**Hand-over after the visit: tracked robot for dredging sludge from tanks**

The buyer is an integrator that equips wastewater works. It wants a remote-controlled tracked dredging robot, so that nobody has to enter a tank. It supplies the pump or vacuum truck, power pack and control cabinet, and adapts each robot to one site. Its own fitters service it with ordinary tools.

- **Volume and price:** 30 a year, at about 45,000 euros each to the integrator.
- **Access:** roof slots 500 mm wide and 2.2 m long. They want the 450 mm class: 450 mm over everything. It goes down level on a four-leg sling from a 250 kg davit. Inside, it drives through openings 500 mm high with everything stowed.
- **Work:** 50 m³/h of sludge with solids to 20 mm, taken from the floor and from banks up to 350 mm high. The intake carries 15 kg of sludge and hose.
- **Travel:** 3 m/min when working, 10 m/min when returning.
- **View:** the operator sees the work ahead and the lines behind, from at least 750 mm above the floor.
- **Abuse:** 1,500 N of push against the intake. A dead robot is hauled out on a two-leg rope, 1,000 N a leg, steeply upward or 30 degrees aside.
- **Environment:** IP68 at 20 m, in gritty wastewater; no seawater.
- **Connections:** 3 inch cam-and-groove coupling to A-A-59326 for sludge. Three double-acting oil circuits at 16 MPa, with ISO 7241-A 3/8 inch couplings. 24 V DC, up to 8 A, adjustable to 26 V at the cabinet. The lines are 30 m long.

We have our own sheet metal, machining and welding shops. Regular suppliers do castings, forgings, plastics, rubber, heat treatment, coatings and electronics.

**Design reasoning**

**1. What the tank asks in numbers**

I budget 190 kg. The pieces as detailed add up to about 213 kg, so I calculate with 213 kg, or 2,090 N. At a friction of 0.7 the tracks grip with 0.7 × 2,090 = 1,460 N, so the 1,500 N push is about what the robot can do to itself. Ballast up to the davit's 250 kg would add only 250 N of grip, so I leave it out.

**2. Two motors in a 202 mm gap**

An orbital motor of 160 cm³ drives each 12-tooth sprocket directly. Each motor reaches 158 mm inward from its mounting plate, and the two plates stand 202 mm apart. Side by side they would need 316 mm. Lengthwise motors would need bevel gears as well.

So the right motor sits at the rear and the left one at the front. The six M12 frame bolts are symmetrical about the middle of the 750 mm wheelbase. One track unit, turned end for end, therefore serves both sides; only one welded cover spacer changes its place. This halves the variety of track frame parts, which the price wants.

- Turning on the spot asks 0.7 × 2,090 × 0.75 / 4 = 274 N m. Over track centres of 302 mm that is 907 N a track.
- At the sprocket's pitch radius of 115 mm this is 104 N m. The motor is rated at 250 N m.
- One turn moves the track 12 × 60 = 720 mm, so 100 degrees a second gives 12 m/min.

**3. A hose that must not stretch when the nozzle moves**

The motors fill the hull, so the slurry line runs above the deck, on the centre line at 345 mm. A 76 mm soft hose spans the nozzle's hinge.

A pivot at the hull's mid-height would lie some 172 mm below the hose. Over 50 degrees of travel the hose would have to give 172 × 0.87 = 150 mm. I put the pivot at 290 mm, 55 mm below the hose, which leaves 48 mm. A shallow bow stores it. Two stub pins, rather than one through pin, leave the middle free. Three polyethylene rests keep the hose off the deck's edges and the cylinder.

**4. A narrow mouth that keeps solids moving**

A 450 mm nozzle with a 20 mm gap would draw at about 1.5 m/s at 50 m³/h. A mouth 171 mm wide inside draws at about 4.1 m/s and lifts grit better. The price is more passes over the floor. With the rear lip on the floor, the front lip stands 20 mm above it. The nozzle's floor is 6 mm plate, braced by two cheeks, because it takes the push.

**5. Oil for the lift, 24 V for the arms**

At the lowest position the lip is 333 mm below the pivot. The push asks 1,500 × 0.333 = 500 N m, and the 15 kg load at most 91 N m. A 32 mm cylinder at 16 MPa pushes with 12.9 kN on a lever of 97 mm there, which is 1,250 N m. At the top the lever is 77 mm and still gives 990 N m, which leaves room for the lift's own weight. An electric drive would need 591 / 0.097 = 6.1 kN, five times what a small 24 V actuator gives. A twin overcentre valve holds the load and yields if the nozzle is rammed.

Two tracks and the lift use up the three oil circuits, so the lamp and camera arms get sealed 24 V actuators of 1,200 N. Their shortest lever, with the arm folded, is 42 mm: 50 N m. Arm and heads ask about 20 N m by estimate. The screws are self-locking.

**6. Eyes that fold under 500 mm**

A fixed mast at 750 mm would not pass the openings. Two arms fold back over the hull, so they add nothing to the length. Raised by about 71 degrees, they put the cameras 850 mm above the floor. The right heads then look ahead and the left ones look back.

**7. Grit at the bearings**

Rollers, idlers and drive hubs run in grease behind FKM lip seals for 5 bar; 20 m of water is 2 bar. The lips run on replaceable hardened sleeves, whose rims form a labyrinth. At rollers and idlers, fresh grease goes in through the axles and drives dirt out.

In a turn the idler is pushed outward with an estimated 840 N. The idler's axle has a head that hooks behind the inner plate, so that both plates share this.

**8. The tail takes the ropes and lines**

Two 10 mm tail arms carry the tow holes, with a tie of the same thickness welded between them above the shackles. The sideways pull gives an estimated 112 MPa at the worst spot, against a yield of 205 MPa. The six oil couplings sit above, and a clamp takes the umbilical's pull off its plug.

**9. Power, leads and oil hoses**

Lamps take 1.5 A, actuators 4.8 A and cameras about 0.3 A: 6.6 A in all. The 30 m umbilical has 0.48 ohm, so 26 V ashore leaves 22.8 V. One sealed aluminium box holds the camera supply and the actuator bridges. Its sockets are keyed by kind. A plastic pad and bushes keep the aluminium off the stainless deck, which has holes for the box on either side, so that the integrator can choose.

Oil hoses shorten under pressure, so each has a loop or sag inside the hull. Two combs keep the lines in order.

**10. How thirty a year are made**

- **Hull, frames, lift, nozzle, arms:** laser-cut and folded 304 sheet, TIG-welded and passivated. Castings would need patterns that thirty a year do not repay at this price. There is no seawater, so 304 serves; the pins are 316.
- **Bosses, axles, rollers, hubs, hose fittings:** turned. Holes that must line up are reamed after welding.
- **Sprockets:** laser-cut from 450 HB wear steel, on 42CrMo4 hubs.
- **Seal sleeves:** 420 stainless, hardened and ground.
- **Bushes and combs:** acetal. **Slide strips and hose rests:** polyethylene.
- **Bought:** tracks, motors, cylinder, actuators, bearings, seals, hoses, couplings, lamps, cameras, connectors, chocks and fasteners.

**Order of assembly**

1. Weld, tap, ream and passivate the weldments.
2. Fit couplings and connector to the tail, and bolt the tail to the hull.
3. Pin the cylinder and the lift to the nose.
4. Build the wheels, then the track units; bolt these on and connect the oil hoses to the motors.
5. Fit and tension the tracks, then the side covers with their lifting lugs.
6. Thread the lines through the combs, fit these and join the oil hoses to the tail's couplings. Fit the hose rests, then the deck with its closed and tested junction box.
7. Fit slurry pipe and arms; plug in the leads.
8. Fit hose and nozzle. Bleed the oil; test pressure, stop and immersion.

For service, a side cover comes off with four screws and gives access to the track's tension screw. The nozzle comes off with four bolts and a hose clamp.

**Check against the brief**

- **Width 450 mm:** met only nominally, 450 mm over the lifting lugs, whose screws lie flush. The welded frames' tolerance must be worked out and taken off the frame bosses.
- **Length 2.2 m:** met, 1,965 mm at the longest nozzle position, without the site's lines. The buyer must confirm that their couplings and bends fit in the other 235 mm.
- **Stowed height 500 mm:** met, about 435 mm with the lip 140 mm above the floor. A higher nozzle arches the hose further, so the robot must pass with it low.
- **Davit 250 kg:** not shown. The robot has 213 kg by estimate, to be weighed, which is over my budget of 190 kg. That leaves 37 kg for the sling and the lines that hang on it; the buyer must give their weight. Whether it hangs level is to be tested. The strength of lugs and side covers must be worked out, then proof-loaded.
- **50 m³/h:** 3.6 m/s in the narrowest bore of 70 mm; to be tested.
- **Solids to 20 mm:** not assured; the gap is just 20 mm when the rear lip is on the floor. The front lip must be shortened by the nozzle's weld tolerance.
- **Banks to 350 mm:** met; the lip goes from 43 mm below the floor to about 440 mm above it.
- **15 kg at the intake:** met over the whole lift travel, at most 91 N m against at least 990 N m.
- **Speed:** 10 m/min met, with 12. At 3 m/min the motor turns only 4.2 times a minute; orbital motors usually need about 10, so a low-speed type must be found, then tested for smooth running.
- **View from 750 mm, both ways:** met, 850 mm.
- **Push of 1,500 N:** the lift holds it, with 1,250 N m against 591 N m and its own weight. The strength of nozzle, cheeks and lift plates isn't shown; it must be calculated, and the nozzle tested.
- **Recovery rope:** to be tested; the estimate is 112 MPa against 205 MPa. With arms and tie of 8 mm it would be 140 MPa, and a proof pull of 1.5 times, usual for lifting tackle, would bring 210 MPa. So they are 10 mm thick: at most 140 × 8 / 10 = 112 MPa, or 168 MPa at proof, for about 0.8 kg more.
- **IP68 at 20 m:** to be tested.
- **Connections and 8 A:** met, 6.6 A.
- **Ordinary tools:** met for covers, track tension, hose and nozzle; missed for bearings and seals, which are pressed in. So our parts list must have rollers, idlers, drive hubs and seal housings as spares, with bearings, sleeves and seals pressed in by our shop; whether the integrator will stock them is still to be asked. Hub and housing come separately, because the hub's flange covers the motor's bolts.
- **Price:** not costed, so 45,000 euros is unproven until a costing is made before release. One track unit for both sides, sheet metal without tooling and catalogue parts serve it.

**Trade-offs I accept**

- The tracks have no brake; closed valves hold them, and they may creep on a slope. Outside the tank 213 kg could creep onto a fitter, so two bought rubber chocks, not in the model yet, must come in the box with each robot, one for the downhill end of each track. They are to be tested on the steepest ramp it will stand on.
- Tracks and lift have no position sensors; the operator relies on the cameras.
- The idler has no recoil spring, so a stone in the track loads the axle directly. This stays open: axle, fork and tension screw must be sized for it, or a spring added.
- Tensioning a track means taking off its side cover.
- The actuator bridges bear a jammed arm's current only briefly, so each has a cut-out on the junction board. It trips after half a second over 3 A, between the actuator's 2.4 A and the bridge's 3.6 A, and stays off until the operator lets go of the switch. It is to be tested with a jammed arm.

**Open points**

- The chocks on the ramp and the cut-out with a jammed arm: no release before both are tested.
- A stone in the track: no release before the idler's axle, fork and tension screw are sized for it, or a spring is added.

design.py (build123d, millimetres) builds the pieces and their assembly, and ends with product, the parts list, where each made piece names the folder of its shop programs. Part 1 of 4:

FILE: design.py
"""Tracked tank sludge dredging robot, 450 mm size, with suction nozzle. X forward, Y left, Z up; origin on the floor under the rear wheels."""
from math import cos, hypot, pi, radians, sin, tan

from build123d import *


# Fasteners: thread pitch, clearance hole, width across flats, and the heights of heads and nuts
PITCH = {3: 0.5, 4: 0.7, 6: 1.0, 8: 1.25, 10: 1.5, 12: 1.75, 16: 2.0}
CLEAR = {3: 3.2, 4: 4.5, 6: 6.6, 8: 9, 10: 11, 12: 13.5}
FLATS = {4: 7, 6: 10, 8: 13, 10: 16, 12: 18, 16: 24}
HEX_HEAD = {6: 4, 8: 5.3, 10: 6.4, 12: 7.5, 16: 10}
CAP_HEAD = {3: (5.5, 2.5), 4: (7, 3), 6: (10, 5), 8: (13, 6), 12: (18, 10)}
BUTTON_HEAD = {6: (10.5, 3.3, 4), 8: (14, 4.4, 5), 10: (17.5, 5.5, 6)}
LOCK_NUT = {6: (5.2, 7), 8: (6.8, 9.2), 10: (8.4, 11.4), 12: (10.8, 14.4)}
WIDE_WASHER = {6: (6.4, 18, 1.6), 8: (8.4, 24, 2), 10: (10.5, 30, 2.5)}
PLAIN_WASHER = (6.4, 12, 1.6)
WELD_PLAY, PIN_PLAY, EDGE = 0.3, 0.07, 0.5
SLIDE_PLAY, YOKE_PLAY = 0.5, 0.25  # a side, where a weldment or a yoke slides into place; its screws draw the long, springy legs tight

# Rubber track, 120 x 60 x 37
LINK, LINKS, TEETH = 60, 37, 12
WHEELBASE = (LINKS - TEETH) * LINK / 2
TRACK_W, TRACK_Y = 120, 151
WHEEL_R, CARCASS, LUG_H = 104, 16, 16
AXLE_Z = WHEEL_R + CARCASS + LUG_H
HORN_GAP, HORN_W, HORN_H, CORE_L = 22, 11, 16, 28  # the steel-cored bars keep their length round the wheels

# Track frame, measured from the sprocket's axis; both sides have the same unit, the left one turned end for end
FRAME_GAP, INNER_T, OUTER_T, WALL_T, TENSION_T = 84, 8, 6, 6, 16
INNER_Y, OUTER_Y = TRACK_Y - FRAME_GAP / 2 - INNER_T, TRACK_Y + FRAME_GAP / 2
FRAME_TOP, FRAME_LOW, FRAME_START, FRAME_END = 78, -82, 132, 790
FRAME_NOSE = [(600, FRAME_LOW, 20), (690, -40, 20), (FRAME_END, -40, 12), (FRAME_END, 40, 12), (690, 40, 20), (620, FRAME_TOP, 20)]
FRAME_BOLTS = [(WHEELBASE / 2 + s * x, z) for x, z in ((160, 52), (55, 52), (85, -35)) for s in (-1, 1)]
END_WALL_X, END_WALL_LOW, TENSION_X, WALL_LOW, TAKE_UP = 136, -72, 574, -40, 30
TOP_L, TOP_W, TOP_X = 464, 92, 368
BRACE_X, BRACE_W, BRACE_TIP, BRACE_Z = -14, 29, 8, -66  # the top plate's tail and a rib below brace the motor's plate, inboard of the sprocket
STRIP_L, STRIP_W, STRIP_SINK, STRIP_SCREWS = 450, 20, 17, (-170, 0, 170)
FORK_X, FORK_T, FORK_H, BRIDGE_T = 628, 8, 50, 12
RAIL_X, RAIL_L, RAIL_H = 618, 70, 6
FORK_HALF, AXLE_HALF = FRAME_GAP / 2 - 0.3, FRAME_GAP / 2 - 0.2  # play in the welded frame, which the axle screws take up

# Rollers and idler: bearing (bore, outside, width), lip seal (shaft, outside), the width across the axle's flats, and its screw
ROLLER_R, ROLLER_HALF, WAIST_R, WAIST_HALF, ROLLER_X = 48, 39.5, 28, 25, (195, 360, 525)
ROLLER_Z = ROLLER_R - WHEEL_R
ROLLER_BEARING, ROLLER_SEAL, ROLLER_FLATS, ROLLER_SCREW = (20, 47, 14), (25, 52), 14, 8
IDLER_BEARING, IDLER_SEAL, IDLER_FLATS, IDLER_SCREW, IDLER_HALF = (25, 52, 15), (30, 55), 18, 10, 32.5
BORE_UNDER, SEAT_UNDER, COLLAR = 0.02, 0.015, 2.5  # the turning outer ring is pressed in (N7); the still inner ring slides on (g6)
SEAL_W, SEAL_SINK, SEAL_OVER = 7, 10.5, 0.2
RUNNER_L, RUNNER_RIM, RUNNER_GAP, RUNNER_UNDER, RUNNER_LEAD = 11.5, 2.5, 0.5, 0.045, (1, 2.5)
STUB_HALF, SLOT_PLAY, AXLE_TAP, GREASE_D, GREASE_CROSS, GREASE_DEPTH = 47.5, 0.4, 20, 5, 4, 52
IDLER_HEAD_AT, IDLER_HEAD_T = FRAME_GAP / 2 + INNER_T + SLIDE_PLAY, 5  # the head on the idler axle's inboard end
DISC_T, PILOT_D, FLANGE_D, FLANGE_T, DISC_PCD, DISC_SCREWS = 18, 70, 110, 12, 90, 6
TOOTH_R, TOOTH_ROOT, TOOTH_TIP = 119, 23, 12  # the gaps are 32 at the rim: a bar seats with 4 of backlash

# Orbital motor with SAE A two-bolt flange and 25 mm keyed shaft
SPIGOT_D, SPIGOT_L, SPIGOT_PLAY, MOTOR_BOLTS, MOTOR_FLANGE = 82.55, 6, 0.2, 106.4, 14
SHAFT_D, SHAFT_SHOULDER, SHAFT_END, KEY_W, KEY_H, KEY_L, KEY_Z = 25, 12, 55, 8, 7, 32, 34
PORT_FACE, MOTOR_PORTS, G12, G14 = 50, ((-18, -42), (18, -66)), (20.96, 1.814), (13.16, 1.337)
HUB_L, HUB_NECK, KEYWAY_TO = TRACK_Y + DISC_T / 2 - INNER_Y - SHAFT_SHOULDER, 45, 15.8
END_WASHER_D, END_WASHER_T = 40, 5
ELBOW_RISE, ELBOW_REACH = 24, 58

# Dirt seal of the drive shaft, measured from the inner plate's outer face: lip seal (shaft, outside), and the O-ring (bore, cord) on the motor's spigot
HUB_SEAL, SPIGOT_RING, SPIGOT_GROOVE_W, SPIGOT_RING_H = (50, 68), (65, 3.5), 4.7, 2.7  # the O-ring is squeezed 23% and fills 76%
HUB_RUNNER_Z = SHAFT_SHOULDER + HUB_L - DISC_T - FLANGE_T - RUNNER_L - INNER_T
HOUSING_D, HOUSING_BORE, HOUSING_PILOT, HOUSING_GAP = 76, 56, 1.5, 1
HOUSING_FLANGE_D, HOUSING_FLATS, HOUSING_T = 132, 92, 6
HOUSING_L, HOUSING_SEAT = HUB_RUNNER_Z + RUNNER_L - HOUSING_GAP, HUB_RUNNER_Z + RUNNER_L - SEAL_SINK
SPIGOT_GROOVE_DEPTH = SPIGOT_RING_H - (INNER_T - SPIGOT_L - HOUSING_PILOT)

# Side cover and its fold-away lifting lugs, measured from the rear wheel's axis
COVER_R, COVER_T, COVER_GAP = 98, 5, 3  # it stands outboard of the track, which wanders 2 on its horns
COVER_Y = TRACK_Y + TRACK_W / 2 + COVER_GAP
COVER_SCREWS, COVER_LOW_SCREW = [(WHEELBASE / 2 + k * 205, 29) for k in (-1, 0, 1)], (152, -56)
OVAL_AT, OVAL_L, OVAL_H, OVAL_END = (365, -26), 245, 50, 9
LUG_AT, LUG_SWING, LUG_LEANS, LUG_T, LUG_W, LUG_EYE, LUG_EYE_D = ((80, 48), (692, 48)), 56, (65, 50), 6, 46, 66, 20
LUG_RISE = 36  # upright, a lug draws out until its eye clears the tread
STUD_D, STUD_HEAD, STUD_HEAD_T, STUD_FLATS, LUG_WASHER, LUG_SPRING = 12, 24, 3.5, 21, (13, 24, 2.5), (13, 21, 2)
LUG_HOLE, STUD_EDGE = 8.4, 0.2  # both small, to leave the stud's end 50 mm2 to bear on
LUG_SINK = 18  # the lug's screws lie flush, within the robot's width of 450
STUD_L = COVER_T + LUG_WASHER[2] + LUG_SPRING[2]
SPACER_D, SPACER_L, SPACER_SPIGOT = 24, COVER_Y - OUTER_Y - OUTER_T, 18

# Hull, welded
HULL_HALF, HULL_T, HULL_LOW, HULL_REAR, HULL_FRONT = 79, 6, 56, -120, 824
BELLY_Z, BELLY_T, FRONT_T, FRONT_TOP = 60, 4, 8, 195
BOSS_D, BOSS_SPIGOT = 32, 24
BAR_W, BAR_H, BAR_X, BAR_SCREW_Y = 30, 15, (-25, 255, 600), 68
FRONT_BAR_X = 756  # it carries only a hose rest
COMB_T, COMB_HALF, COMB_Z, COMB_SCREW_Y, COMB_TAP, COMB_LANES = 10, 70, 246, 30, 13, (-48, -24, -2, 24, 50)
COMB_WINDOW = (120, 26)
REST_L, REST_H, REST_R, REST_SINK, REST_SCREW_Y = 110, 10, 4, 15, 45
SHOULDER_D, SHOULDER_THREAD = 8, 11  # ISO 7379 shoulder screws, so that the plastic is not clamped

# Deck
DECK_Z, DECK_T, DECK_HALF, DECK_REAR, DECK_FRONT = 296, 6, 157, -45, 771
WINDOW_X, WINDOW_HALF = 524, 57
DECK_SEATS, DECK_SEAT_D, DECK_SEAT_DEPTH = ((90, 131), (205, 131)), 32, 3
DECK_HOLES = ((231, 143), (696, 134))

# Tail and oil couplings (ISO 7241-A, 3/8 inch, on M16 x 1.5 bulkhead stems)
TAIL_X, TAIL_T, TAIL_ARM_T, TAIL_LOW, TAIL_TOP, TAIL_LIP = -363, 4, 10, 180, 290, 26
TAIL_HALF = HULL_HALF - SLIDE_PLAY
TAIL_BOLTS, TOW_AT, TOW_D = ((-82, 90), (-82, 182)), (-332, 115), 11
TAIL_TIE_W, TAIL_TIE_AT = 30, (-337, 146)
COUPLINGS = [(y, z) for z in (263, 199) for y in (-43, 0, 43)]
STEM_D, STEM_L, CAP_FROM, CAP_L, HOSE_END_L, FERRULE_D = 16, 28, 38, 34, 62, 19
CAP_RING, CAP_RING_AT, WRAP_TURNS, WRAP_PITCH, WRAP_T = (22, 31, 4), 8, 9, 10, 1.5
SOCKET_AT, SOCKET_TILT, SOCKET_D, BRACKET_T, BOOT_L, PLUG_L = (-261, -112, 215), 19, 22, 5, 40, 42
SOCKET_NUT, SOCKET_NOSE, BRACKET_W, BRACKET_L = (27, 5), 24, 36, 88
BRACKET_BACK = -SOCKET_AT[1] - TAIL_HALF
JAW_L, JAW_W, JAW_H, JAW_SCREW, JAW_COVER, JAW_Z, JAW_BITE = 34, 30, 13.5, 10, 3, -73, 0.4  # the umbilical's clamp, DIN 3015-1 group 1

# Slurry line: 3 inch cam-and-groove adaptor (A-A-59326), 76 x 2 tube, 76 mm hose
PIPE_Z, PIPE_D, PIPE_WALL, PIPE_REAR, PIPE_L = 345, 76, 2, -112, 162
CAM_D, CAM_L, CAM_NOSE, CAM_GROOVE, COLLAR_D = 91.5, 80, 48, (22.7, 81.3, 11.2), 82  # the groove: from the nose, root, radius
TAIL_L, BARBS, BARB_L, BARB_H, BARB_ROOT = 85, 4, 10, 1, 0.5
FOOT_T, PIPE_FOOT_X, PIPE_FOOT_L, PIPE_FOOT_W, SADDLE_T, SADDLE_X = 5, 55, 116, 124, 6, 22
PIPE_SCREWS = [(x, y) for x in (-46, 46) for y in (-52, 52)]
HOSE_D, RIB_D, RIB_PITCH, HOSE_REAR, HOSE_FRONT = 86, 88, 14, 135, 1318
BOW_FROM, BOW_CROWN, BOW_TO, FRONT_DROP = 230, (800, -40, 46), 1235, 10  # the bow is the slack that the lift takes up on its way down
CLAMP_X, CLAMP_D, CLAMP_W, CLAMP_T = (192, 1262), 85, 20, 1.5  # with the barbs, a clamp squeezes the cuff's wall from 5 to 3.5

# Lift, measured from its pivot, which lies close under the hose's axis: two stub pins leave the middle free
LIFT_X, LIFT_Z, LIFT_RANGE = 908, 290, (-20, 30)
LIFT_HALF, LIFT_T, NOSE_HALF, NOSE_T = 60, 8, 70, 10
RAM_BASE, RAM_TIP = (-50, -84), (182, -160)
LIFT_PIN_D, LIFT_PIN_HEAD, PIN_HEAD_T, TUBE_D, BUSH_D, BUSH_L, BUSH_RIM = 20, 28, 4, 35, 25, 16, 1.5
BUSH_OVER, BUSH_PLAY = 0.1, 0.2  # acetal closes in when it is pressed, and swells when it is wet
SLEEVE_D, SLEEVE_L, CROSS_AT, PIVOT_PIN_L = 32, 24, 15, 52
PIN_FLAT, PIN_STOP = 11, (24, 10, 5)
RAM_BORE, RAM_ROD, RAM_STROKE, RAM_CLOSED, PISTON_AT, PISTON_L = 32, 18, 80, 210, 34, 22
RAM_PORTS, RAM_BLOCK, BASE_EYE_HALF, ROD_EYE_HALF = ((37, -20), (37, 20)), 45, NOSE_HALF - 2, LIFT_HALF - 2
RAM_L = hypot(RAM_TIP[0] - RAM_BASE[0], RAM_TIP[1] - RAM_BASE[1])
RIB_L, RIB_H, RIB_T, RIB_AT, TIE_L, TIE_T, TIE_AT = 225, 14, 6, (296, -68), 70, 6, (205, -54)
LIFT_BAR_AT = (45, -20)  # its hose rest stands over the cylinder's valve block
CHEEK_T, CHEEK_BOLTS = 6, ((280, -52), (322, -12))
CHEEK_Y = LIFT_HALF - SLIDE_PLAY - CHEEK_T

# Nozzle, measured along its own axis from the elbow's end
BEND_X, BEND_R, BEND_ANGLE = 1325, 76, 50
NECK_T, NECK_HALF, HOOD_T, HOOD_HALF, HOOD_L, LIP_L, FLARE = 4, 48, 3, 44, 145, 40, 14
FLOOR_T, SKIRT_L, SKIRT_ANGLE = 6, 50, 40  # with the rear lip on the floor, the front lip leaves 20 for the solids
HOOD_END = 2 * HOOD_T * sin(radians(FLARE)) + HOOD_L * cos(radians(FLARE))
NOZZLE_X, NOZZLE_Z = BEND_X + BEND_R * sin(radians(BEND_ANGLE)), PIPE_Z - FRONT_DROP - BEND_R * (1 - cos(radians(BEND_ANGLE)))

# Lamp and camera arms, measured from their pivot
ARM_X, ARM_Y, ARM_Z, ARM_SLOPE, ARM_RANGE = 450, 96, 362, 2.7, (0, 72)
ARM_W, ARM_H, ARM_T, ARM_TOP, ARM_L, ARM_NOSE = 40, 32, 3, 19, 450, 16
TIP_L, TIP_BEND, TIP_BOLTS, FLANGE_LINE = 118, 16, (-30, -70), 19
ARM_SLOTS, ARM_HOLES, ARM_SLOT_L = (-353, -222, -92), (-287, -162), 88
ARM_PIN_D, ARM_PIN_HEAD, ARM_BOSS_D, ARM_BUSH_D, ARM_BUSH_L = 12, 18, 22, 16, 14
ARM_CHEEK_HALF, ARM_CHEEK_T, ARM_LUG_T = 22, 4, 6
ARM_FOOT_X, ARM_FOOT_L, ARM_FOOT_W = 388, 206, 86
ARM_SCREWS = [(x, y) for x in (-70, 70) for y in (-36, 36)]
STRUT_BASE, STRUT_TIP = (-105, -36), (-420, -38)
STRUT_D, STRUT_ROD, STRUT_BODY, STRUT_STROKE, STRUT_PIN_D, STRUT_CLIP, STRUT_EYE, STRUT_SPACER = 42, 20, 290, 115, 10, 8, 20, 9.5
STRUT_PIN_HEAD, STRUT_PIN_END, CLIP_GROOVE, SPACER_OUTSIDE = (15, 3), 4, 1.05, 16
BUFFER_X, BUFFER_H = 80, 24

# Heads, measured on the arm's tip
LAMP_AT, CAMERA_AT, LAMP_STRIP_T, LINK_T, YOKE_T, HEAD_RANGE = (-207, -10), (-85, -42), 6, 4, 3, (-45, 45)
FRICTION_D, FRICTION_T, DISC_SPRING = 28, 5, (8.2, 18, 0.7)
TILT_HOLE, STOP_R, STOP_SLOT = 8.3, 21, 4.4
LAMP_D, LAMP_HALF, LAMP_WINDOW, LAMP_SPAN, LAMP_REACH, LAMP_YOKE_W = 120, 35, 92, 104, 64, 30
CAMERA_D, CAMERA_HALF, CAMERA_WINDOW, CAMERA_SPAN, CAMERA_REACH, GUARD_REACH, CAMERA_YOKE_W = 72, 30, 46, 76, 58, 38, 22
LAMP_GLAND, CAMERA_GLAND, CAMERA_GLAND_X, CAMERA_GLAND_TURN = 20, 16, -14, 135  # the elbows that the leads leave by

# Junction box: X toward its sockets, Y up, Z toward its lid
BOX_X, BOX_Y, BOX_L, BOX_H, BOX_W = 690, 66, 150, 104, 73
ROOM_L, ROOM_H, ROOM_UP, ROOM_R, BOX_FLOOR = 130, 70, 1, 9, 9
TROUGH_W, TROUGH_DEPTH, TROUGH_R, LID_T = 53, 4, 3, 4
SEAL_CORD, SEAL_OUT, GROOVE_W, GROOVE_DEPTH = 2, 3.5, 2.5, 1.6  # the O-ring is squeezed 20% and fills 79%
LID_SCREWS = [(x, y) for x in (-66, 0, 66) for y in (-45, 45)]
BOX_SCREWS = [(x, y) for x in (630, 690) for y in (95, 119)]
PAD_T, BOX_BUSH, BOX_BUSH_HOLE = 2, (6.2, 8, 5.5), 8.2  # a pad and four bushes keep the aluminium off the stainless deck
INLET_ROW, INLET_COLUMNS, MAIN_INLET = 28, (20, 58), (-14, 44)  # a row for each kind of lead, a column for each arm; the main inlet is in the front wall
INLETS = [(ROOM_UP + row * INLET_ROW, z) for row in (1, 0, -1) for z in INLET_COLUMNS]
INLET_STEM, INLET_COLLAR, INLET_HEX, INLET_NOSE, INLET_PLUG = 8, 3, 8, 18, 34
LEAD_THREAD, MAIN_THREAD, SPOT_DEPTH = 12, 16, 0.5
RING_OVER, FLATS_OVER, COLLAR_OVER, SPOT_OVER = 2, 5, 9, 11  # over the thread: the O-ring's bore, the hexagon, the collar and its spot face
INLET_CORD, INLET_GROOVE = 1.5, (2, 1.15)  # the O-ring is squeezed 23% and fills 77%
CODES = {"Lamp": (2, 70), "Camera": (4, 110), "Actuator": (3, 150), "Main": (10, 130)}  # poles, and the angle between the two keys: no plug enters another kind's socket
INLET_KEY, CONTACT_L = 1.5, 6
BOARD_L, BOARD_W, BOARD_T, BOARD_R, BOARD_AT, STANDOFF_L = 104, 66, 1.6, 6, (-8, 1), 6
BOARD_HOLES = [(x, y) for x in (-47, 47) for y in (-28, 28)]
HEADERS = {"J1": (28, -26), "J2": (-8, -26), "J3": (30, 26), "J4": (2, 26), "J5": (-26, 26), "J6": (30, 12), "J7": (2, 12), "J8": (-26, 12)}

# Leads and oil hoses, and the rubber grips that hold the leads in the arms
LEAD_D, UMBILICAL_D, OIL_HOSE_D, RAM_HOSE_D = 6, 10, 14, 11
GRIP_H, GRIP_T, GRIP_X, GRIP_THROAT, LANE = 16, 8, (-378, -128), 4, 7


def contour(*corners):
    """A sketch through corners (x, y), or (x, y, radius) where they are rounded."""
    with BuildSketch() as sketch:
        Polygon(*[corner[:2] for corner in corners], align=None)
        for x, y, *radius in corners:
            if radius:
                fillet(sketch.vertices().sort_by_distance((x, y, 0))[0], radius[0])
    return sketch.sketch


def both_sides(*corners):
    """The corners, then the same mirrored in the X axis."""
    return [*corners, *[(x, -y, *radius) for x, y, *radius in reversed(corners)]]


def section(*corners):
    """A half section through (radius, z), to be revolved about Z."""
    return Plane.XZ * contour(*corners)


def tapped(d, depth):
    """A blind tapped hole down from z = 0, with the drill's run-on and point."""
    core, floor = (d - PITCH[d]) / 2, depth + 2 * PITCH[d]
    with BuildPart() as hole:
        revolve(section((0, 0), (d / 2, 0), (d / 2, -depth), (core, -depth), (core, -floor), (0, -floor - core * tan(radians(31)))), Axis.Z)
    return hole.part


def hexagon(flats, low, high):
    """A hexagon with turned corners."""
    corner, r = flats / 2 / cos(pi / 6), flats / 2
    drop = (corner - r) * 0.8
    with BuildPart() as part:
        with BuildSketch(Plane.XY.offset(low)):
            RegularPolygon(corner, 6)
        extrude(amount=high - low)
        revolve(section((0, low), (r - 0.02, low), (corner + 0.02, low + drop), (corner + 0.02, high - drop), (r - 0.02, high), (0, high)), Axis.Z, mode=Mode.INTERSECT)
    return part.part


def channel(width, depth, t):
    """The section of a folded channel: its back lies on the X axis, its legs stand toward +Y, inside radius t."""
    w = width / 2
    return contour((-w, depth), (-w, 0, 2 * t), (w, 0, 2 * t), (w, depth), (w - t, depth), (w - t, t, t), (t - w, t, t), (t - w, depth))


UP = (Align.CENTER, Align.CENTER, Align.MIN)
DOWN = (Align.CENTER, Align.CENTER, Align.MAX)


# Track frame

def axle_slot(d, flats, length):
    """Takes an axle's flats; it is open toward +X, and its end is shaped to the axle."""
    with BuildSketch() as slot:
        Circle(d / 2)
        Rectangle(length, d, align=(Align.MIN, Align.CENTER))
        Rectangle(2 * length, flats + SLOT_PLAY, mode=Mode.INTERSECT)
    return slot.sketch


def frame_slots():
    """The rollers go up into their slots from below; the idler slides in from the end."""
    roller, idler = axle_slot(ROLLER_BEARING[0], ROLLER_FLATS, 40), axle_slot(IDLER_BEARING[0], IDLER_FLATS, 80)
    with BuildSketch() as slots:
        with Locations(*[(x, ROLLER_Z) for x in ROLLER_X]):
            add(roller, rotation=-90)
        with Locations((WHEELBASE - TAKE_UP, 0)):
            add(idler)
    return slots.sketch


def make_inner_plate():
    with BuildPart() as part:
        with BuildSketch():
            add(contour((-76, -72, 60), (110, -72, 20), (FRAME_START, FRAME_LOW, 20), *FRAME_NOSE, (-76, FRAME_TOP, 60)))
            add(frame_slots(), mode=Mode.SUBTRACT)
        extrude(amount=INNER_T)
        Hole((SPIGOT_D + SPIGOT_PLAY) / 2)
        with Locations((-MOTOR_BOLTS / 2, 0), (MOTOR_BOLTS / 2, 0), *FRAME_BOLTS):
            Hole(CLEAR[12] / 2)
    return part.part


def make_outer_plate():
    with BuildPart() as part:
        with BuildSketch():
            add(contour((FRAME_START, FRAME_LOW, 10), *FRAME_NOSE, (FRAME_START, FRAME_TOP, 3)))
            add(frame_slots(), mode=Mode.SUBTRACT)
            with Locations((TENSION_X - 44, 22)):  # spanner windows for the tension screw and for its lock nut
                RectangleRounded(66, 84, 8, mode=Mode.SUBTRACT)
            with Locations((TENSION_X + TENSION_T + 12, -7)):
                RectangleRounded(22, 54, 5, mode=Mode.SUBTRACT)
        extrude(amount=OUTER_T)
        with Locations(*FRAME_BOLTS):  # the frame bolts and their key pass through
            Hole(11)
        with Locations(*COVER_SCREWS, COVER_LOW_SCREW, (WHEELBASE - COVER_LOW_SCREW[0], COVER_LOW_SCREW[1])):
            Hole((SPACER_SPIGOT + WELD_PLAY) / 2)
    return part.part


def make_top_plate():
    x, y, tail, root = TOP_L / 2, TOP_W / 2, BRACE_X - TOP_X, FRAME_GAP / 2 - BRACE_W
    with BuildPart() as part:
        with BuildSketch():
            add(contour((x, -y, 3), (x, y, 3), (tail, y, 2), (tail, FRAME_GAP / 2 - BRACE_TIP, 4), (-x - 40, root, 20), (-x, root, 8), (-x, -y, 3)))
        extrude(amount=WALL_T)
        with Locations(*[(x, 0) for x in STRIP_SCREWS]):
            Hole(6 / 2)
    return part.part


def make_motor_rib():
    with BuildPart() as part:
        with BuildSketch():
            add(contour((BRACE_X, 0), (BRACE_X, -BRACE_TIP, 4), (END_WALL_X - 40, -BRACE_W, 20), (END_WALL_X, -BRACE_W), (END_WALL_X, 0)))
        extrude(amount=WALL_T)
    return part.part


def make_end_wall():
    with BuildPart() as part:
        with BuildSketch():
            with Locations((0, END_WALL_LOW)):
                Rectangle(FRAME_GAP, FRAME_TOP - END_WALL_LOW, align=(Align.CENTER, Align.MIN))
        extrude(amount=WALL_T)
    return part.part


def make_tension_wall():
    with BuildPart() as part:
        with BuildSketch():
            with Locations((0, WALL_LOW)):
                Rectangle(FRAME_GAP, FRAME_TOP - WALL_LOW, align=(Align.CENTER, Align.MIN))
        extrude(amount=TENSION_T)
        Hole(16 / 2)
    return part.part


def weld_boss(d, length, spigot, spigot_length, thread):
    """A tapped boss that stands on z = 0, its spigot in the plate below."""
    with BuildPart() as part:
        Cylinder(d / 2, length, align=UP)
        Cylinder(spigot / 2, spigot_length, align=DOWN)
        chamfer(part.edges().group_by(Axis.Z)[0] + part.edges().group_by(Axis.Z)[-1], EDGE)
        Hole(thread / 2)
    return part.part


def make_cover_spacer():
    return weld_boss(SPACER_D, SPACER_L, SPACER_SPIGOT, OUTER_T, 8)


def make_slide_strip():
    """Carries the track's top run."""
    with BuildPart() as part:
        with BuildSketch(Plane.XZ):
            add(contour((-STRIP_L / 2, 0), (STRIP_L / 2, 0), (STRIP_L / 2 - STRIP_W, STRIP_W), (STRIP_W - STRIP_L / 2, STRIP_W)))
        extrude(amount=STRIP_W / 2, both=True)
        with Locations(*[(x, 0, STRIP_W) for x in STRIP_SCREWS]):
            CounterSinkHole(CLEAR[6] / 2, STRIP_SINK / 2, counter_sink_angle=90)
    return part.part


def make_fork_leg():
    with BuildPart() as part:
        with BuildSketch():
            add(contour(*both_sides((FORK_X - WHEELBASE - 6, FORK_H / 2, 2), (20, FORK_H / 2, 5))))
            add(axle_slot(IDLER_BEARING[0], IDLER_FLATS, 30), mode=Mode.SUBTRACT)
        extrude(amount=FORK_T)
    return part.part


def make_fork_rail():
    """A fork leg slides on it, so that the bridge stays before the tension screw when all is slack."""
    with BuildPart() as part:
        Box(RAIL_L, FORK_T, RAIL_H, align=UP)
    return part.part


def make_fork_bridge():
    with BuildPart() as part:
        with BuildSketch():
            Rectangle(2 * (FORK_HALF - FORK_T), FORK_H)
        extrude(amount=BRIDGE_T)
    return part.part


# Wheels

def bore_corners(bearing, seal, half):
    """One end of a wheel's bore as (radius, z): the seal's seat (H8), then the bearing's, each with its lead-in and shoulder."""
    mouth, r, step, shoulder = seal[1] / 2, (bearing[1] - BORE_UNDER) / 2, half - SEAL_SINK, half - RUNNER_L - bearing[2]
    return [(mouth + EDGE, half), (mouth, half - EDGE), (mouth, step), (r + EDGE, step), (r, step - EDGE), (r, shoulder), (bearing[1] / 2 - COLLAR, shoulder)]


def bearing_bore(bearing, seal, half):
    return section(*both_sides((0, half), *bore_corners(bearing, seal, half)))


def make_roller():
    with BuildPart() as part:
        revolve(section(*both_sides((0, ROLLER_HALF), (ROLLER_R - 1, ROLLER_HALF), (ROLLER_R, ROLLER_HALF - 1), (ROLLER_R, WAIST_HALF), (WAIST_R, WAIST_HALF))), Axis.Z)
        revolve(bearing_bore(ROLLER_BEARING, ROLLER_SEAL, ROLLER_HALF), Axis.Z, mode=Mode.SUBTRACT)
    return part.part


def axle(bearing, half, flats, shoulder, screw, inboard=STUB_HALF, head=0):
    """Its flats lie in the frame's slots, and one screw holds it from outside. With the screw out, grease goes in there and drives the dirt out past the seals."""
    bore, _, width = bearing
    tip = STUB_HALF - GREASE_DEPTH
    with BuildPart() as part:
        with Locations((0, 0, STUB_HALF)):
            Cylinder((bore - SEAT_UNDER) / 2, STUB_HALF + inboard + head, align=DOWN)
        chamfer(part.edges().filter_by(GeomType.CIRCLE), EDGE)
        Cylinder(bore / 2 + COLLAR, 2 * (half - RUNNER_L - width))
        for k, end in ((-1, inboard), (1, STUB_HALF)):
            with Locations(*[(0, s * (flats + bore) / 2, k * (shoulder + end) / 2) for s in (-1, 1)]):
                Box(bore, bore, end - shoulder, mode=Mode.SUBTRACT)
        with Locations((0, 0, STUB_HALF)):
            add(tapped(screw, AXLE_TAP), mode=Mode.SUBTRACT)
        revolve(section((0, tip), (GREASE_D / 2, tip + GREASE_D / 2 * tan(radians(31))), (GREASE_D / 2, STUB_HALF), (0, STUB_HALF)), Axis.Z, mode=Mode.SUBTRACT)
        Cylinder(GREASE_CROSS / 2, 2 * bore, rotation=(90, 0, 0), mode=Mode.SUBTRACT)
    return part.part


def make_roller_axle():
    return axle(ROLLER_BEARING, ROLLER_HALF, ROLLER_FLATS, AXLE_HALF, ROLLER_SCREW)


def make_idler_axle():
    """Its inboard flats stop short of the end and leave a head, which hooks behind the inner plate: both plates take the side thrust of a turn."""
    return axle(IDLER_BEARING, IDLER_HALF, IDLER_FLATS, FORK_HALF - FORK_T, IDLER_SCREW, IDLER_HEAD_AT, IDLER_HEAD_T)


def runner(bearing, seal):
    """The hard, ground sleeve that a seal's lip runs on. It holds the bearing's inner ring, and its rim makes a labyrinth with the wheel's bore."""
    bore, r, rim, neck = (bearing[0] - RUNNER_UNDER) / 2, seal[0] / 2, seal[1] / 2 - RUNNER_GAP, RUNNER_L - RUNNER_RIM
    with BuildPart() as part:
        revolve(section((bore, EDGE), (bore + EDGE, 0), (r - RUNNER_LEAD[0], 0), (r, RUNNER_LEAD[1]), (r, neck, 1), (rim, neck), (rim, RUNNER_L), (bore, RUNNER_L)), Axis.Z)
    return part.part


def make_roller_runner():
    return runner(ROLLER_BEARING, ROLLER_SEAL)


def make_idler_runner():
    return runner(IDLER_BEARING, IDLER_SEAL)


def make_idler_hub():
    with BuildPart() as part:
        Cylinder(PILOT_D / 2, 2 * IDLER_HALF)
        chamfer(part.edges().filter_by(GeomType.CIRCLE), 1)
        with Locations((0, 0, -DISC_T / 2)):
            Cylinder(FLANGE_D / 2, FLANGE_T, align=DOWN)
        revolve(bearing_bore(IDLER_BEARING, IDLER_SEAL, IDLER_HALF), Axis.Z, mode=Mode.SUBTRACT)
        with PolarLocations(DISC_PCD / 2, DISC_SCREWS):
            Hole(8 / 2)
    return part.part


def make_idler_disc():
    with BuildPart() as part:
        with BuildSketch():
            Circle(WHEEL_R)
            with PolarLocations(74, DISC_SCREWS, 30):
                Circle(15, mode=Mode.SUBTRACT)
        extrude(amount=DISC_T)
        Hole((PILOT_D + WELD_PLAY) / 2)
        with PolarLocations(DISC_PCD / 2, DISC_SCREWS):
            Hole(CLEAR[8] / 2)
    return part.part


def make_sprocket():
    tooth = contour(*both_sides((WHEEL_R - 2, TOOTH_ROOT / 2), (TOOTH_R, TOOTH_TIP / 2, 4)))
    with BuildPart() as part:
        with BuildSketch():
            Circle(WHEEL_R)
            with PolarLocations(0, TEETH, 180 / TEETH):
                add(tooth)
            with PolarLocations(74, DISC_SCREWS, 30):
                Circle(15, mode=Mode.SUBTRACT)
        extrude(amount=DISC_T)
        Hole((PILOT_D + WELD_PLAY) / 2)
        with PolarLocations(DISC_PCD / 2, DISC_SCREWS):
            Hole(CLEAR[8] / 2)
    return part.part


def make_sprocket_hub():
    """Bore and keyway to DIN 6885 for the motor's 25 mm shaft."""
    with BuildPart() as part:
        Cylinder(HUB_NECK / 2, HUB_L - DISC_T, align=UP)
        with Locations((0, 0, HUB_L - DISC_T)):
            Cylinder(FLANGE_D / 2, FLANGE_T, align=DOWN)
            Cylinder(PILOT_D / 2, DISC_T, align=UP)
        Hole(SHAFT_D / 2)
        chamfer(part.edges().group_by(Axis.Z)[0] + part.edges().group_by(Axis.Z)[-1], EDGE)
        Box(KEYWAY_TO, KEY_W, HUB_L, align=(Align.MIN, Align.CENTER, Align.MIN), mode=Mode.SUBTRACT)
        with PolarLocations(DISC_PCD / 2, DISC_SCREWS):
            Hole(8 / 2)
    return part.part


def make_hub_runner():
    """It is pressed on the hub's neck with its rim first."""
    with BuildPart() as part:
        add(runner((HUB_NECK,), HUB_SEAL))
        chamfer(part.edges().group_by(Axis.Z)[-1].sort_by(SortBy.RADIUS)[0], EDGE)
    return part.part


def housing_corners():
    """The seal housing's bore from its mouth, as (radius, z): the seal's seat (H8) with its lead-in and shoulder."""
    seat = HUB_SEAL[1] / 2
    return [(seat + EDGE, HOUSING_L), (seat, HOUSING_L - EDGE), (seat, HOUSING_SEAT), (HOUSING_BORE / 2, HOUSING_SEAT)]


def make_seal_housing():
    """The motor's two bolts hold it, and its pilot shares the motor's hole. It shuts the shaft and the motor's own seal in a room full of grease."""
    pilot, flange, barrel, groove = SPIGOT_D / 2, HOUSING_FLANGE_D / 2, HOUSING_D / 2, SPIGOT_RING[0] / 2
    with BuildPart() as part:
        revolve(section(*housing_corners(), (HOUSING_BORE / 2, -HOUSING_PILOT), (pilot - EDGE, -HOUSING_PILOT), (pilot, EDGE - HOUSING_PILOT), (pilot, 0), (flange, 0), (flange, HOUSING_T),
                        (barrel, HOUSING_T), (barrel, HOUSING_L - EDGE), (barrel - EDGE, HOUSING_L)), Axis.Z)
        Box(2 * HOUSING_FLANGE_D, HOUSING_FLATS, 2 * HOUSING_L, mode=Mode.INTERSECT)
        with BuildSketch(Plane.XY.offset(-HOUSING_PILOT)):
            Circle(groove + SPIGOT_GROOVE_W)
            Circle(groove, mode=Mode.SUBTRACT)
        extrude(amount=SPIGOT_GROOVE_DEPTH, mode=Mode.SUBTRACT)
        with Locations((-MOTOR_BOLTS / 2, 0), (MOTOR_BOLTS / 2, 0)):
            Hole(CLEAR[12] / 2)
    return part.part


def make_shaft_washer():
    with BuildPart() as part:
        Cylinder(END_WASHER_D / 2, END_WASHER_T, align=UP)
        Hole(CLEAR[8] / 2)
    return part.part


# Side cover

def make_side_cover():
    half, r = OVAL_L / 2 - OVAL_END, OVAL_H / 2 - OVAL_END
    crown = (half ** 2 + r ** 2) / (2 * r)  # the oval's long arcs run tangent into its ends
    meet = (half * (crown + OVAL_END) / crown, (crown - r) * OVAL_END / crown)
    with BuildPart() as part:
        with BuildSketch():
            with Locations((WHEELBASE / 2, 0)):
                SlotCenterToCenter(WHEELBASE, 2 * COVER_R)
            with BuildSketch(mode=Mode.PRIVATE) as oval:
                with BuildLine():
                    for s in (-1, 1):
                        ThreePointArc((-meet[0], s * meet[1]), (0, s * OVAL_H / 2), (meet[0], s * meet[1]))
                        ThreePointArc((s * meet[0], meet[1]), (s * OVAL_L / 2, 0), (s * meet[0], -meet[1]))
                make_face()
            with Locations(OVAL_AT):
                add(oval.sketch, mode=Mode.SUBTRACT)
            with Locations(*LUG_AT):
                SlotArc(Edge.make_circle(LUG_SWING, start_angle=180, end_angle=270), STUD_D + SLOT_PLAY, mode=Mode.SUBTRACT)
                with Locations((0, LUG_RISE / 2), (0, LUG_RISE / 2 - LUG_SWING)):
                    SlotCenterToCenter(LUG_RISE, STUD_D + SLOT_PLAY, rotation=90, mode=Mode.SUBTRACT)
        extrude(amount=COVER_T)
        with Locations(*COVER_SCREWS, COVER_LOW_SCREW):
            Hole(CLEAR[8] / 2)
    return part.part


def make_lifting_lug():
    with BuildPart() as part:
        with BuildSketch():
            add(contour((-LUG_W / 2, LUG_EYE + LUG_W / 2, 22), (-LUG_W / 2, -20, 15), (-13, -LUG_SWING - 14, 12), (13, -LUG_SWING - 14, 12), (LUG_W / 2, -20, 15), (LUG_W / 2, LUG_EYE + LUG_W / 2, 22)))
        extrude(amount=LUG_T)
        with Locations((0, 0, LUG_T), (0, -LUG_SWING, LUG_T)):
            CounterSinkHole(LUG_HOLE / 2, LUG_SINK / 2, counter_sink_angle=90)
        with Locations((0, LUG_EYE)):
            Hole(LUG_EYE_D / 2)
    return part.part


def make_lug_stud():
    """Screwed tight to the lug's back, it slides in the cover's slot; a wave spring under its head gives the drag that keeps the lug where it is set."""
    with BuildPart() as part:
        Cylinder(STUD_HEAD / 2, STUD_HEAD_T, align=DOWN)
        Box(STUD_HEAD, STUD_FLATS, STUD_HEAD_T, align=DOWN, mode=Mode.INTERSECT)
        Cylinder(STUD_D / 2, STUD_L, align=UP)
        chamfer(part.edges().sort_by(Axis.Z)[-1], STUD_EDGE)
        Hole(8 / 2)
    return part.part


# Hull and deck

def make_hull_wall():
    top = DECK_Z - DECK_T
    with BuildPart() as part:
        with BuildSketch():
            add(contour((HULL_REAR, HULL_LOW, 3), (HULL_FRONT, HULL_LOW), (HULL_FRONT, 200, 10), (DECK_FRONT, top, 5), (DECK_REAR, top, 5), (HULL_REAR, 195, 10)))
            with Locations((0, AXLE_Z), (WHEELBASE, AXLE_Z)):  # a motor passes through one opening; the other drains
                RectangleRounded(132, 114, 20, mode=Mode.SUBTRACT)
        extrude(amount=HULL_T)
        with Locations(*[(x, AXLE_Z + z) for x, z in FRAME_BOLTS]):
            Hole((BOSS_SPIGOT + WELD_PLAY) / 2)
        with Locations(*TAIL_BOLTS):
            Hole(CLEAR[10] / 2)
    return part.part


def make_frame_boss():
    return weld_boss(BOSS_D, INNER_Y - HULL_HALF - HULL_T, BOSS_SPIGOT, HULL_T, 12)


def make_belly_plate():
    with BuildPart() as part:
        with BuildSketch():
            add(contour(*both_sides((HULL_REAR, HULL_HALF), (HULL_FRONT, HULL_HALF))))
            with Locations((WHEELBASE / 2, 0)):
                with GridLocations(180, 70, 4, 2):  # drains
                    SlotOverall(90, 16, mode=Mode.SUBTRACT)
        extrude(amount=BELLY_T)
    return part.part


def make_front_wall():
    with BuildPart() as part:
        with BuildSketch():
            with Locations((0, HULL_LOW)):
                RectangleRounded(2 * (HULL_HALF + HULL_T), FRONT_TOP - HULL_LOW, 2, align=(Align.CENTER, Align.MIN))
        extrude(amount=FRONT_T)
    return part.part


def make_deck_bar():
    with BuildPart() as part:
        Box(BAR_W, 2 * HULL_HALF, BAR_H, align=DOWN)
        with Locations((0, -BAR_SCREW_Y), (0, BAR_SCREW_Y)):
            Hole(8 / 2)
        with Locations((0, -REST_SCREW_Y), (0, REST_SCREW_Y)):
            Hole(6 / 2)
        with Locations(*[Location((-BAR_W / 2, y, -BAR_H / 2), (0, -90, 0)) for y in (-COMB_SCREW_Y, COMB_SCREW_Y)]):
            add(tapped(6, COMB_TAP), mode=Mode.SUBTRACT)
    return part.part


def make_hose_comb():
    """The umbilical and four oil hoses are threaded through its window with their ends on, and drop into their seats."""
    top = DECK_Z - DECK_T - COMB_Z
    with BuildPart() as part:
        with BuildSketch():
            add(contour((-COMB_HALF, -17, 4), (COMB_HALF, -17, 4), (COMB_HALF, top, 4), (-COMB_HALF, top, 4)))
            RectangleRounded(*COMB_WINDOW, 2, align=(Align.CENTER, Align.MIN), mode=Mode.SUBTRACT)
            for y, d in zip(COMB_LANES, (UMBILICAL_D, RAM_HOSE_D, RAM_HOSE_D, OIL_HOSE_D, OIL_HOSE_D)):
                with Locations((y, 0)):
                    Circle(d / 2 + EDGE, mode=Mode.SUBTRACT)
        extrude(amount=COMB_T)
        with Locations(*[(y, top - BAR_H / 2) for y in (-COMB_SCREW_Y, COMB_SCREW_Y)]):
            Hole((SHOULDER_D + 0.5) / 2)
    return part.part


def make_hose_rest():
    """Two on the hull and one on the lift keep the suction hose off the deck's edges, the cylinder and its oil hoses, at every height of the nozzle."""
    with BuildPart() as part:
        with BuildSketch(Plane.XZ):
            RectangleRounded(BAR_W, REST_H, REST_R, align=(Align.CENTER, Align.MIN))
        extrude(amount=REST_L / 2, both=True)
        with Locations((0, -REST_SCREW_Y, REST_H), (0, REST_SCREW_Y, REST_H)):
            CounterSinkHole(CLEAR[6] / 2, REST_SINK / 2, counter_sink_angle=90)
    return part.part


def make_nose_bracket():
    root = HULL_FRONT + FRONT_T - LIFT_X
    with BuildPart() as part:
        with BuildSketch():
            add(contour((root, -190), (68, -190, 15), (92, -155, 15), (92, -30, 15), (22, 26, 22), (-26, 26, 24), (-26, -56, 12), (root, -56, 20)))
        extrude(amount=NOSE_T)
        with Locations((0, 0), RAM_BASE):
            Hole(LIFT_PIN_D / 2)
        with Locations((68, -48), (68, -88), (20, -132)):  # spare fixing holes
            Hole(CLEAR[10] / 2)
    return part.part


def make_pin_sleeve():
    with BuildPart() as part:
        Cylinder(SLEEVE_D / 2, SLEEVE_L, align=UP)
        Hole(LIFT_PIN_D / 2)
        chamfer(part.edges().filter_by(GeomType.CIRCLE), EDGE)
        with Locations((0, 0, CROSS_AT)):
            Cylinder(CLEAR[6] / 2, 2 * SLEEVE_D, rotation=(0, 90, 0), mode=Mode.SUBTRACT)
    return part.part


def make_pin_stop():
    """It lies against the flat on a cylinder pin's head, so that only the bushes turn."""
    with BuildPart() as part:
        with BuildSketch():
            RectangleRounded(*PIN_STOP[:2], 1, align=(Align.CENTER, Align.MIN))
        extrude(amount=PIN_STOP[2])
    return part.part


def make_deck():
    with BuildPart() as part:
        with BuildSketch():
            add(contour(*both_sides((DECK_REAR, 85, 8), (10, DECK_HALF, 8), (686, DECK_HALF, 8), (DECK_FRONT, 74, 8), (DECK_FRONT, WINDOW_HALF, 4), (WINDOW_X, WINDOW_HALF, 15))))
            for s in (-1, 1):  # the box goes on either side
                with Locations((BOX_SCREWS[0][0], s * (BOX_SCREWS[0][1] + BOX_SCREWS[1][1]) / 2)):
                    SlotCenterToCenter(BOX_SCREWS[1][1] - BOX_SCREWS[0][1], BOX_BUSH_HOLE, rotation=90, mode=Mode.SUBTRACT)
                with Locations((578, s * 111)):
                    SlotOverall(62, 8, rotation=90, mode=Mode.SUBTRACT)
        extrude(amount=DECK_T)
        for s in (-1, 1):
            with Locations(*[(x, s * y, DECK_T) for x, y in DECK_SEATS]):
                Hole(DECK_SEAT_D / 2, DECK_SEAT_DEPTH)
            with Locations(*[(x, s * y) for x, y in BOX_SCREWS[2:]]):
                Hole(BOX_BUSH_HOLE / 2)
            with Locations(*[(x, s * y) for x, y in DECK_HOLES]):
                Hole(CLEAR[6] / 2)
            with Locations(*[(x, s * BAR_SCREW_Y) for x in BAR_X]):
                Hole(CLEAR[8] / 2)
            with Locations(*[(ARM_FOOT_X + x, s * ARM_Y + y) for x, y in ARM_SCREWS], (BUFFER_X, s * ARM_Y)):
                Hole(6 / 2)
        with Locations(*[(PIPE_FOOT_X + x, y) for x, y in PIPE_SCREWS]):
            Hole(6 / 2)
    return part.part


# Tail

def make_tail_plate():
    """X across, Y up, Z forward; its back lies on z = 0."""
    t = TAIL_T
    with BuildPart() as part:
        with BuildSketch(Plane.YZ):
            add(contour((TAIL_LOW, 0), (TAIL_TOP, 0, 2 * t), (TAIL_TOP, TAIL_LIP), (TAIL_TOP - t, TAIL_LIP), (TAIL_TOP - t, t, t), (TAIL_LOW, t)))
        extrude(amount=62, both=True)
        with BuildSketch():
            add(contour((-HULL_HALF, TAIL_LOW, 2), (HULL_HALF, TAIL_LOW, 2), (HULL_HALF, 218, 4), (62, 240), (-62, 240), (-HULL_HALF, 218, 4)))
        extrude(amount=t)
        with Locations(*COUPLINGS):
            Hole((STEM_D + 0.5) / 2)
    return part.part


def make_tail_arm():
    """The recovery rope's bridle is shackled to the tow holes of both arms, below and outboard of the couplings."""
    with BuildPart() as part:
        with BuildSketch():
            add(contour((TAIL_X, 215), (TAIL_X, TAIL_LOW), (-345, 100, 6), (-212, 100, 15), (-170, 128, 20), (-135, 128, 20), (-104, 74, 12), (-68, 74, 8), (-68, 200, 8),
                        (-165, 200, 30), (-225, 160, 30), (-328, 160, 25), (-350, 215, 4)))
        extrude(amount=TAIL_ARM_T)
        with Locations(*TAIL_BOLTS):
            Hole(CLEAR[10] / 2)
        with Locations(TOW_AT):
            Hole(TOW_D / 2)
        with Locations((-305, 126)):
            Hole(CLEAR[8] / 2)
    return part.part


def make_tail_tie():
    """It lies flat between the arms, above the shackles, and makes one frame of them against a pull from the side."""
    with BuildPart() as part:
        with BuildSketch():
            Rectangle(TAIL_TIE_W, 2 * (TAIL_HALF - TAIL_ARM_T))
        extrude(amount=TAIL_ARM_T)
    return part.part


def make_socket_bracket():
    """Its shelf lies under z = 0, round the socket; its leg is welded to the tail."""
    t, back = BRACKET_T, BRACKET_BACK
    with BuildPart() as part:
        with BuildSketch(Plane.YZ):
            add(contour((0, 0), (back, 0, 2 * t), (back, -BRACKET_L), (back - t, -BRACKET_L), (back - t, -t, t), (0, -t)))
        extrude(amount=BRACKET_W / 2, both=True)
        Cylinder(BRACKET_W / 2, t, align=DOWN)
        Hole((SOCKET_D + 0.5) / 2)
    return part.part


def make_clamp_foot():
    """It carries the umbilical's clamp where the bracket lies on the tail, so that no pull reaches plug or shelf."""
    with BuildPart() as part:
        Box(BRACKET_W, JAW_W, BRACKET_BACK - BRACKET_T - JAW_H, align=DOWN)
        with Locations((-JAW_SCREW, 0), (JAW_SCREW, 0)):
            Hole(6 / 2)
    return part.part


# Slurry line

def make_cam_adaptor():
    """3 inch cam-and-groove adaptor to A-A-59326, with a butt-weld end."""
    r, bore, (at, root, groove) = CAM_D / 2, PIPE_D / 2 - PIPE_WALL, CAM_GROOVE
    with BuildPart() as part:
        revolve(section((bore, 0), (r - 2, 0), (r, 2), (r, CAM_NOSE), (COLLAR_D / 2, CAM_NOSE + 5), (COLLAR_D / 2, CAM_L - 3), (PIPE_D / 2, CAM_L), (bore, CAM_L)), Axis.Z)
        with Locations((0, 0, at)):
            Torus(root / 2 + groove, groove, mode=Mode.SUBTRACT)
    return part.part


def make_slurry_pipe():
    with BuildPart() as part:
        Cylinder(PIPE_D / 2, PIPE_L, align=UP)
        Hole(PIPE_D / 2 - PIPE_WALL)
    return part.part

def hose_tail_corners():
    """The outside of a hose tail from its tip to its weld end, as (radius, z)."""
    r = PIPE_D / 2
    barbs = [corner for k in range(BARBS) for corner in ((r - BARB_ROOT, TAIL_L - k * BARB_L), (r + BARB_H, TAIL_L - (k + 0.6) * BARB_L), (r + BARB_H, TAIL_L - (k + 0.8) * BARB_L))]
    return [*barbs, (r - BARB_ROOT, TAIL_L - BARBS * BARB_L), (r, TAIL_L - (BARBS + 0.6) * BARB_L), (r, 0)]


def make_hose_tail():
    bore = PIPE_D / 2 - PIPE_WALL - 1
    with BuildPart() as part:
        revolve(section((bore, 0), (bore, TAIL_L), *hose_tail_corners()), Axis.Z)
    return part.part


def make_saddle():
    low = DECK_Z + FOOT_T - PIPE_Z
    with BuildPart() as part:
        with BuildSketch():
            add(contour((-40, low), (40, low), (40, -20, 3), (-40, -20, 3)))
            Circle(PIPE_D / 2, mode=Mode.SUBTRACT)
        extrude(amount=SADDLE_T)
    return part.part


def make_pipe_foot():
    with BuildPart() as part:
        with BuildSketch():
            RectangleRounded(PIPE_FOOT_L, PIPE_FOOT_W, 8)
        extrude(amount=FOOT_T)
        with Locations(*PIPE_SCREWS):
            Hole(CLEAR[6] / 2)
    return part.part


# Lift and nozzle

def make_lift_plate():
    x, z = RAM_TIP
    with BuildPart() as part:
        with BuildSketch():
            add(contour((-26, -26, 24), (77, -68, 30), (x - 24, -90, 30), (x - 24, z - 58, 24), (400, z - x + 400 - 34, 6), (385, 36, 6), (-26, 26, 24)))
        extrude(amount=LIFT_T)
        Hole((TUBE_D + WELD_PLAY) / 2)
        with Locations(RAM_TIP):
            Hole(LIFT_PIN_D / 2)
        with Locations(*CHEEK_BOLTS):
            Hole(CLEAR[10] / 2)
        with Locations((135, 4)):
            Hole(7)
        with Locations((173, 13), (209, 17)):
            Hole(CLEAR[6] / 2)
    return part.part


def make_lift_rib():
    with BuildPart() as part:
        with BuildSketch():
            add(contour((-RIB_L / 2, 0), (RIB_L / 2, 0), (RIB_L / 2 - 10, RIB_H, 4), (10 - RIB_L / 2, RIB_H, 4)))
        extrude(amount=RIB_T / 2, both=True)
    return part.part


def make_lift_tie():
    with BuildPart() as part:
        with BuildSketch():
            Rectangle(TIE_L, 2 * LIFT_HALF)
        extrude(amount=TIE_T)
    return part.part


def make_lift_bar():
    with BuildPart() as part:
        Box(BAR_W, 2 * LIFT_HALF, BAR_H, align=DOWN)
        with Locations((0, -REST_SCREW_Y), (0, REST_SCREW_Y)):
            Hole(6 / 2)
    return part.part


def make_pivot_tube():
    """It is welded on its plate's inner face, so that its outer end stays flat for the bush."""
    with BuildPart() as part:
        Cylinder(TUBE_D / 2, BUSH_L, align=DOWN)
        Hole(BUSH_D / 2)
        chamfer(part.edges().filter_by(GeomType.CIRCLE), EDGE)
    return part.part


def flanged_bush(bore, seat, length):
    """Its rim stands on z = 0; in place, the plate beside the rim shuts it in."""
    with BuildPart() as part:
        Cylinder((seat + BUSH_OVER) / 2, length, align=DOWN)
        chamfer(part.edges().sort_by(Axis.Z)[0], EDGE)
        Cylinder(seat / 2 + 4, BUSH_RIM, align=UP)
        Hole((bore + BUSH_PLAY) / 2)
    return part.part


def make_lift_bush():
    return flanged_bush(LIFT_PIN_D, BUSH_D, BUSH_L)


def headed_pin(d, length, head, thread=0, flat=0):
    """Its head stands on z = 0. With a thread, a screw and a wide washer keep its end; a flat on the head keeps it from turning."""
    with BuildPart() as part:
        Cylinder((d - PIN_PLAY) / 2, length, align=DOWN)
        Cylinder(head / 2, PIN_HEAD_T, align=UP)
        chamfer(part.edges().group_by(Axis.Z)[0] + part.edges().group_by(Axis.Z)[-1], EDGE)
        if thread:
            with Locations(Location((0, 0, -length), (180, 0, 0))):
                add(tapped(thread, 2.25 * thread), mode=Mode.SUBTRACT)
        if flat:
            with Locations((0, flat)):
                Box(head, head, PIN_HEAD_T, align=(Align.CENTER, Align.MIN, Align.MIN), mode=Mode.SUBTRACT)
    return part.part


def make_pivot_pin():
    """A cross bolt holds it in its sleeve."""
    with BuildPart() as part:
        add(headed_pin(LIFT_PIN_D, PIVOT_PIN_L, LIFT_PIN_HEAD))
        with Locations((0, 0, CROSS_AT - SLEEVE_L)):
            Cylinder(CLEAR[6] / 2, SLEEVE_D, rotation=(0, 90, 0), mode=Mode.SUBTRACT)
    return part.part


def make_nose_pin():
    return headed_pin(LIFT_PIN_D, 2 * (NOSE_HALF + NOSE_T), LIFT_PIN_HEAD, 8, PIN_FLAT)


def make_rod_pin():
    return headed_pin(LIFT_PIN_D, 2 * (LIFT_HALF + LIFT_T), LIFT_PIN_HEAD, 8, PIN_FLAT)


def make_nozzle_neck():
    with BuildPart() as part:
        with BuildSketch():
            RectangleRounded(2 * NECK_HALF, 2 * HOOD_HALF, 5)
        extrude(amount=NECK_T)
        Hole(PIPE_D / 2 - PIPE_WALL)
    return part.part


def make_nozzle_hood():
    """X along the nozzle; its back lies on z = 0 and its flanks are folded up."""
    t, depth = HOOD_T, 2 * HOOD_HALF - FLOOR_T
    start = Vector(2 * t * sin(radians(FLARE)), HOOD_HALF - 2 * t)
    end = start + Vector(HOOD_L, 0).rotate(Axis.Z, FLARE)
    fold = Plane(start, x_dir=Vector(0, 1).rotate(Axis.Z, FLARE), z_dir=end - start)
    with BuildPart() as part:
        with BuildSketch(fold):
            with BuildLine():
                RadiusArc((0, 0), (2 * t, 2 * t), -2 * t)
                Polyline((2 * t, 2 * t), (2 * t, depth), (t, depth), (t, 2 * t))
                RadiusArc((t, 2 * t), (0, t), t)
                Line((0, t), (0, 0))
            make_face()
        extrude(amount=HOOD_L)
        with BuildSketch(Plane(fold.from_local_coords((2 * t, 0, 0)), x_dir=fold.z_dir, z_dir=-fold.x_dir)):
            Polygon((HOOD_L, 2 * t), (HOOD_L + 4 * t, 2 * t), (HOOD_L + LIP_L, 28), (HOOD_L + LIP_L, depth), (HOOD_L, depth), align=None)
        extrude(amount=t)
        mirror(about=Plane.XZ)
        with BuildSketch():
            add(contour(*both_sides((0, start.Y - 8), (start.X, start.Y), (end.X, end.Y))))
        extrude(amount=t)
    return part.part


def make_nozzle_floor():
    length = (HOOD_L + LIP_L) * cos(radians(FLARE))
    with BuildPart() as part:
        with BuildSketch():
            add(contour(*both_sides((0, HOOD_HALF), (length, HOOD_HALF + length * tan(radians(FLARE)), 2))))
        extrude(amount=FLOOR_T)
    return part.part


def make_nozzle_lip():
    """It turns down from the hood's end, between the flanks; its inner face is z = 0."""
    root = HOOD_HALF - 2 * HOOD_T + HOOD_L * sin(radians(FLARE)) + HOOD_T
    with BuildPart() as part:
        with BuildSketch():
            add(contour(*both_sides((0, root), (SKIRT_L, root + SKIRT_L * cos(radians(SKIRT_ANGLE)) * tan(radians(FLARE)), 2))))
        extrude(amount=FLOOR_T)
    return part.part


def under_nozzle(along):
    """A point on the underside of the nozzle's floor, from the lift's pivot."""
    a = radians(BEND_ANGLE)
    return NOZZLE_X - LIFT_X + along * cos(a) - HOOD_HALF * sin(a), NOZZLE_Z - LIFT_Z - along * sin(a) - HOOD_HALF * cos(a)


def make_nozzle_cheek():
    with BuildPart() as part:
        with BuildSketch():
            add(contour((257, -78, 8), (495, -118, 6), under_nozzle(125), (*under_nozzle(-20), 8), (320, 5, 8), (257, -45, 8)))
        extrude(amount=CHEEK_T)
        with Locations(*CHEEK_BOLTS):
            Hole(CLEAR[10] / 2)
    return part.part


# Arms

MITRE = tan(radians(TIP_BEND / 2))


def make_arm_channel():
    """Its pivot is the origin; it lies toward -X, open side down."""
    with BuildPart() as part:
        extrude(Plane((ARM_NOSE, 0, ARM_TOP), x_dir=(0, 1, 0), z_dir=(-1, 0, 0)) * channel(ARM_W, ARM_H, ARM_T), amount=ARM_NOSE + ARM_L - 2 * ARM_T * MITRE)
        with BuildSketch(Plane.XZ):
            Polygon((-ARM_L, ARM_TOP), (-ARM_L, ARM_TOP - ARM_H), (ARM_H * MITRE - ARM_L, ARM_TOP - ARM_H), align=None)
            Circle(ARM_BUSH_D / 2)
            with Locations(*[(x + 20, ARM_TOP - FLANGE_LINE) for x in ARM_SLOTS[:2]]):
                SlotOverall(ARM_SLOT_L, 4)
            with Locations(*[(x, ARM_TOP - FLANGE_LINE) for x in (-432, -410, -392, -268)]):
                Circle(3)
        extrude(amount=ARM_W, both=True, mode=Mode.SUBTRACT)
        with BuildSketch(Plane.XY.offset(ARM_TOP)):
            with Locations(*[(x, 0) for x in ARM_SLOTS]):
                SlotOverall(ARM_SLOT_L, 7)
            with Locations(*[(x, 0) for x in ARM_HOLES]):
                Circle(4)
            with Locations((ARM_NOSE, 0)):  # the cables come out over the boss
                RectangleRounded(104, 22, 4)
        extrude(amount=-ARM_T, mode=Mode.SUBTRACT)
    return part.part


def make_arm_tip():
    """The top of the kink is the origin."""
    with BuildPart() as part:
        extrude(Plane((-2 * ARM_T * MITRE, 0, 0), x_dir=(0, 1, 0), z_dir=(-1, 0, 0)) * channel(ARM_W, ARM_H, ARM_T), amount=TIP_L)
        with BuildSketch(Plane.XZ):
            Polygon((0, 0), (-ARM_H * MITRE, -ARM_H), (0, -ARM_H), align=None)
            with Locations(*[(x, -FLANGE_LINE) for x in TIP_BOLTS]):
                Circle(CLEAR[6] / 2)
        extrude(amount=ARM_W, both=True, mode=Mode.SUBTRACT)
        with BuildSketch():
            with Locations((-54, 0)):
                SlotOverall(74, 7)
        extrude(amount=-ARM_T, mode=Mode.SUBTRACT)
    return part.part
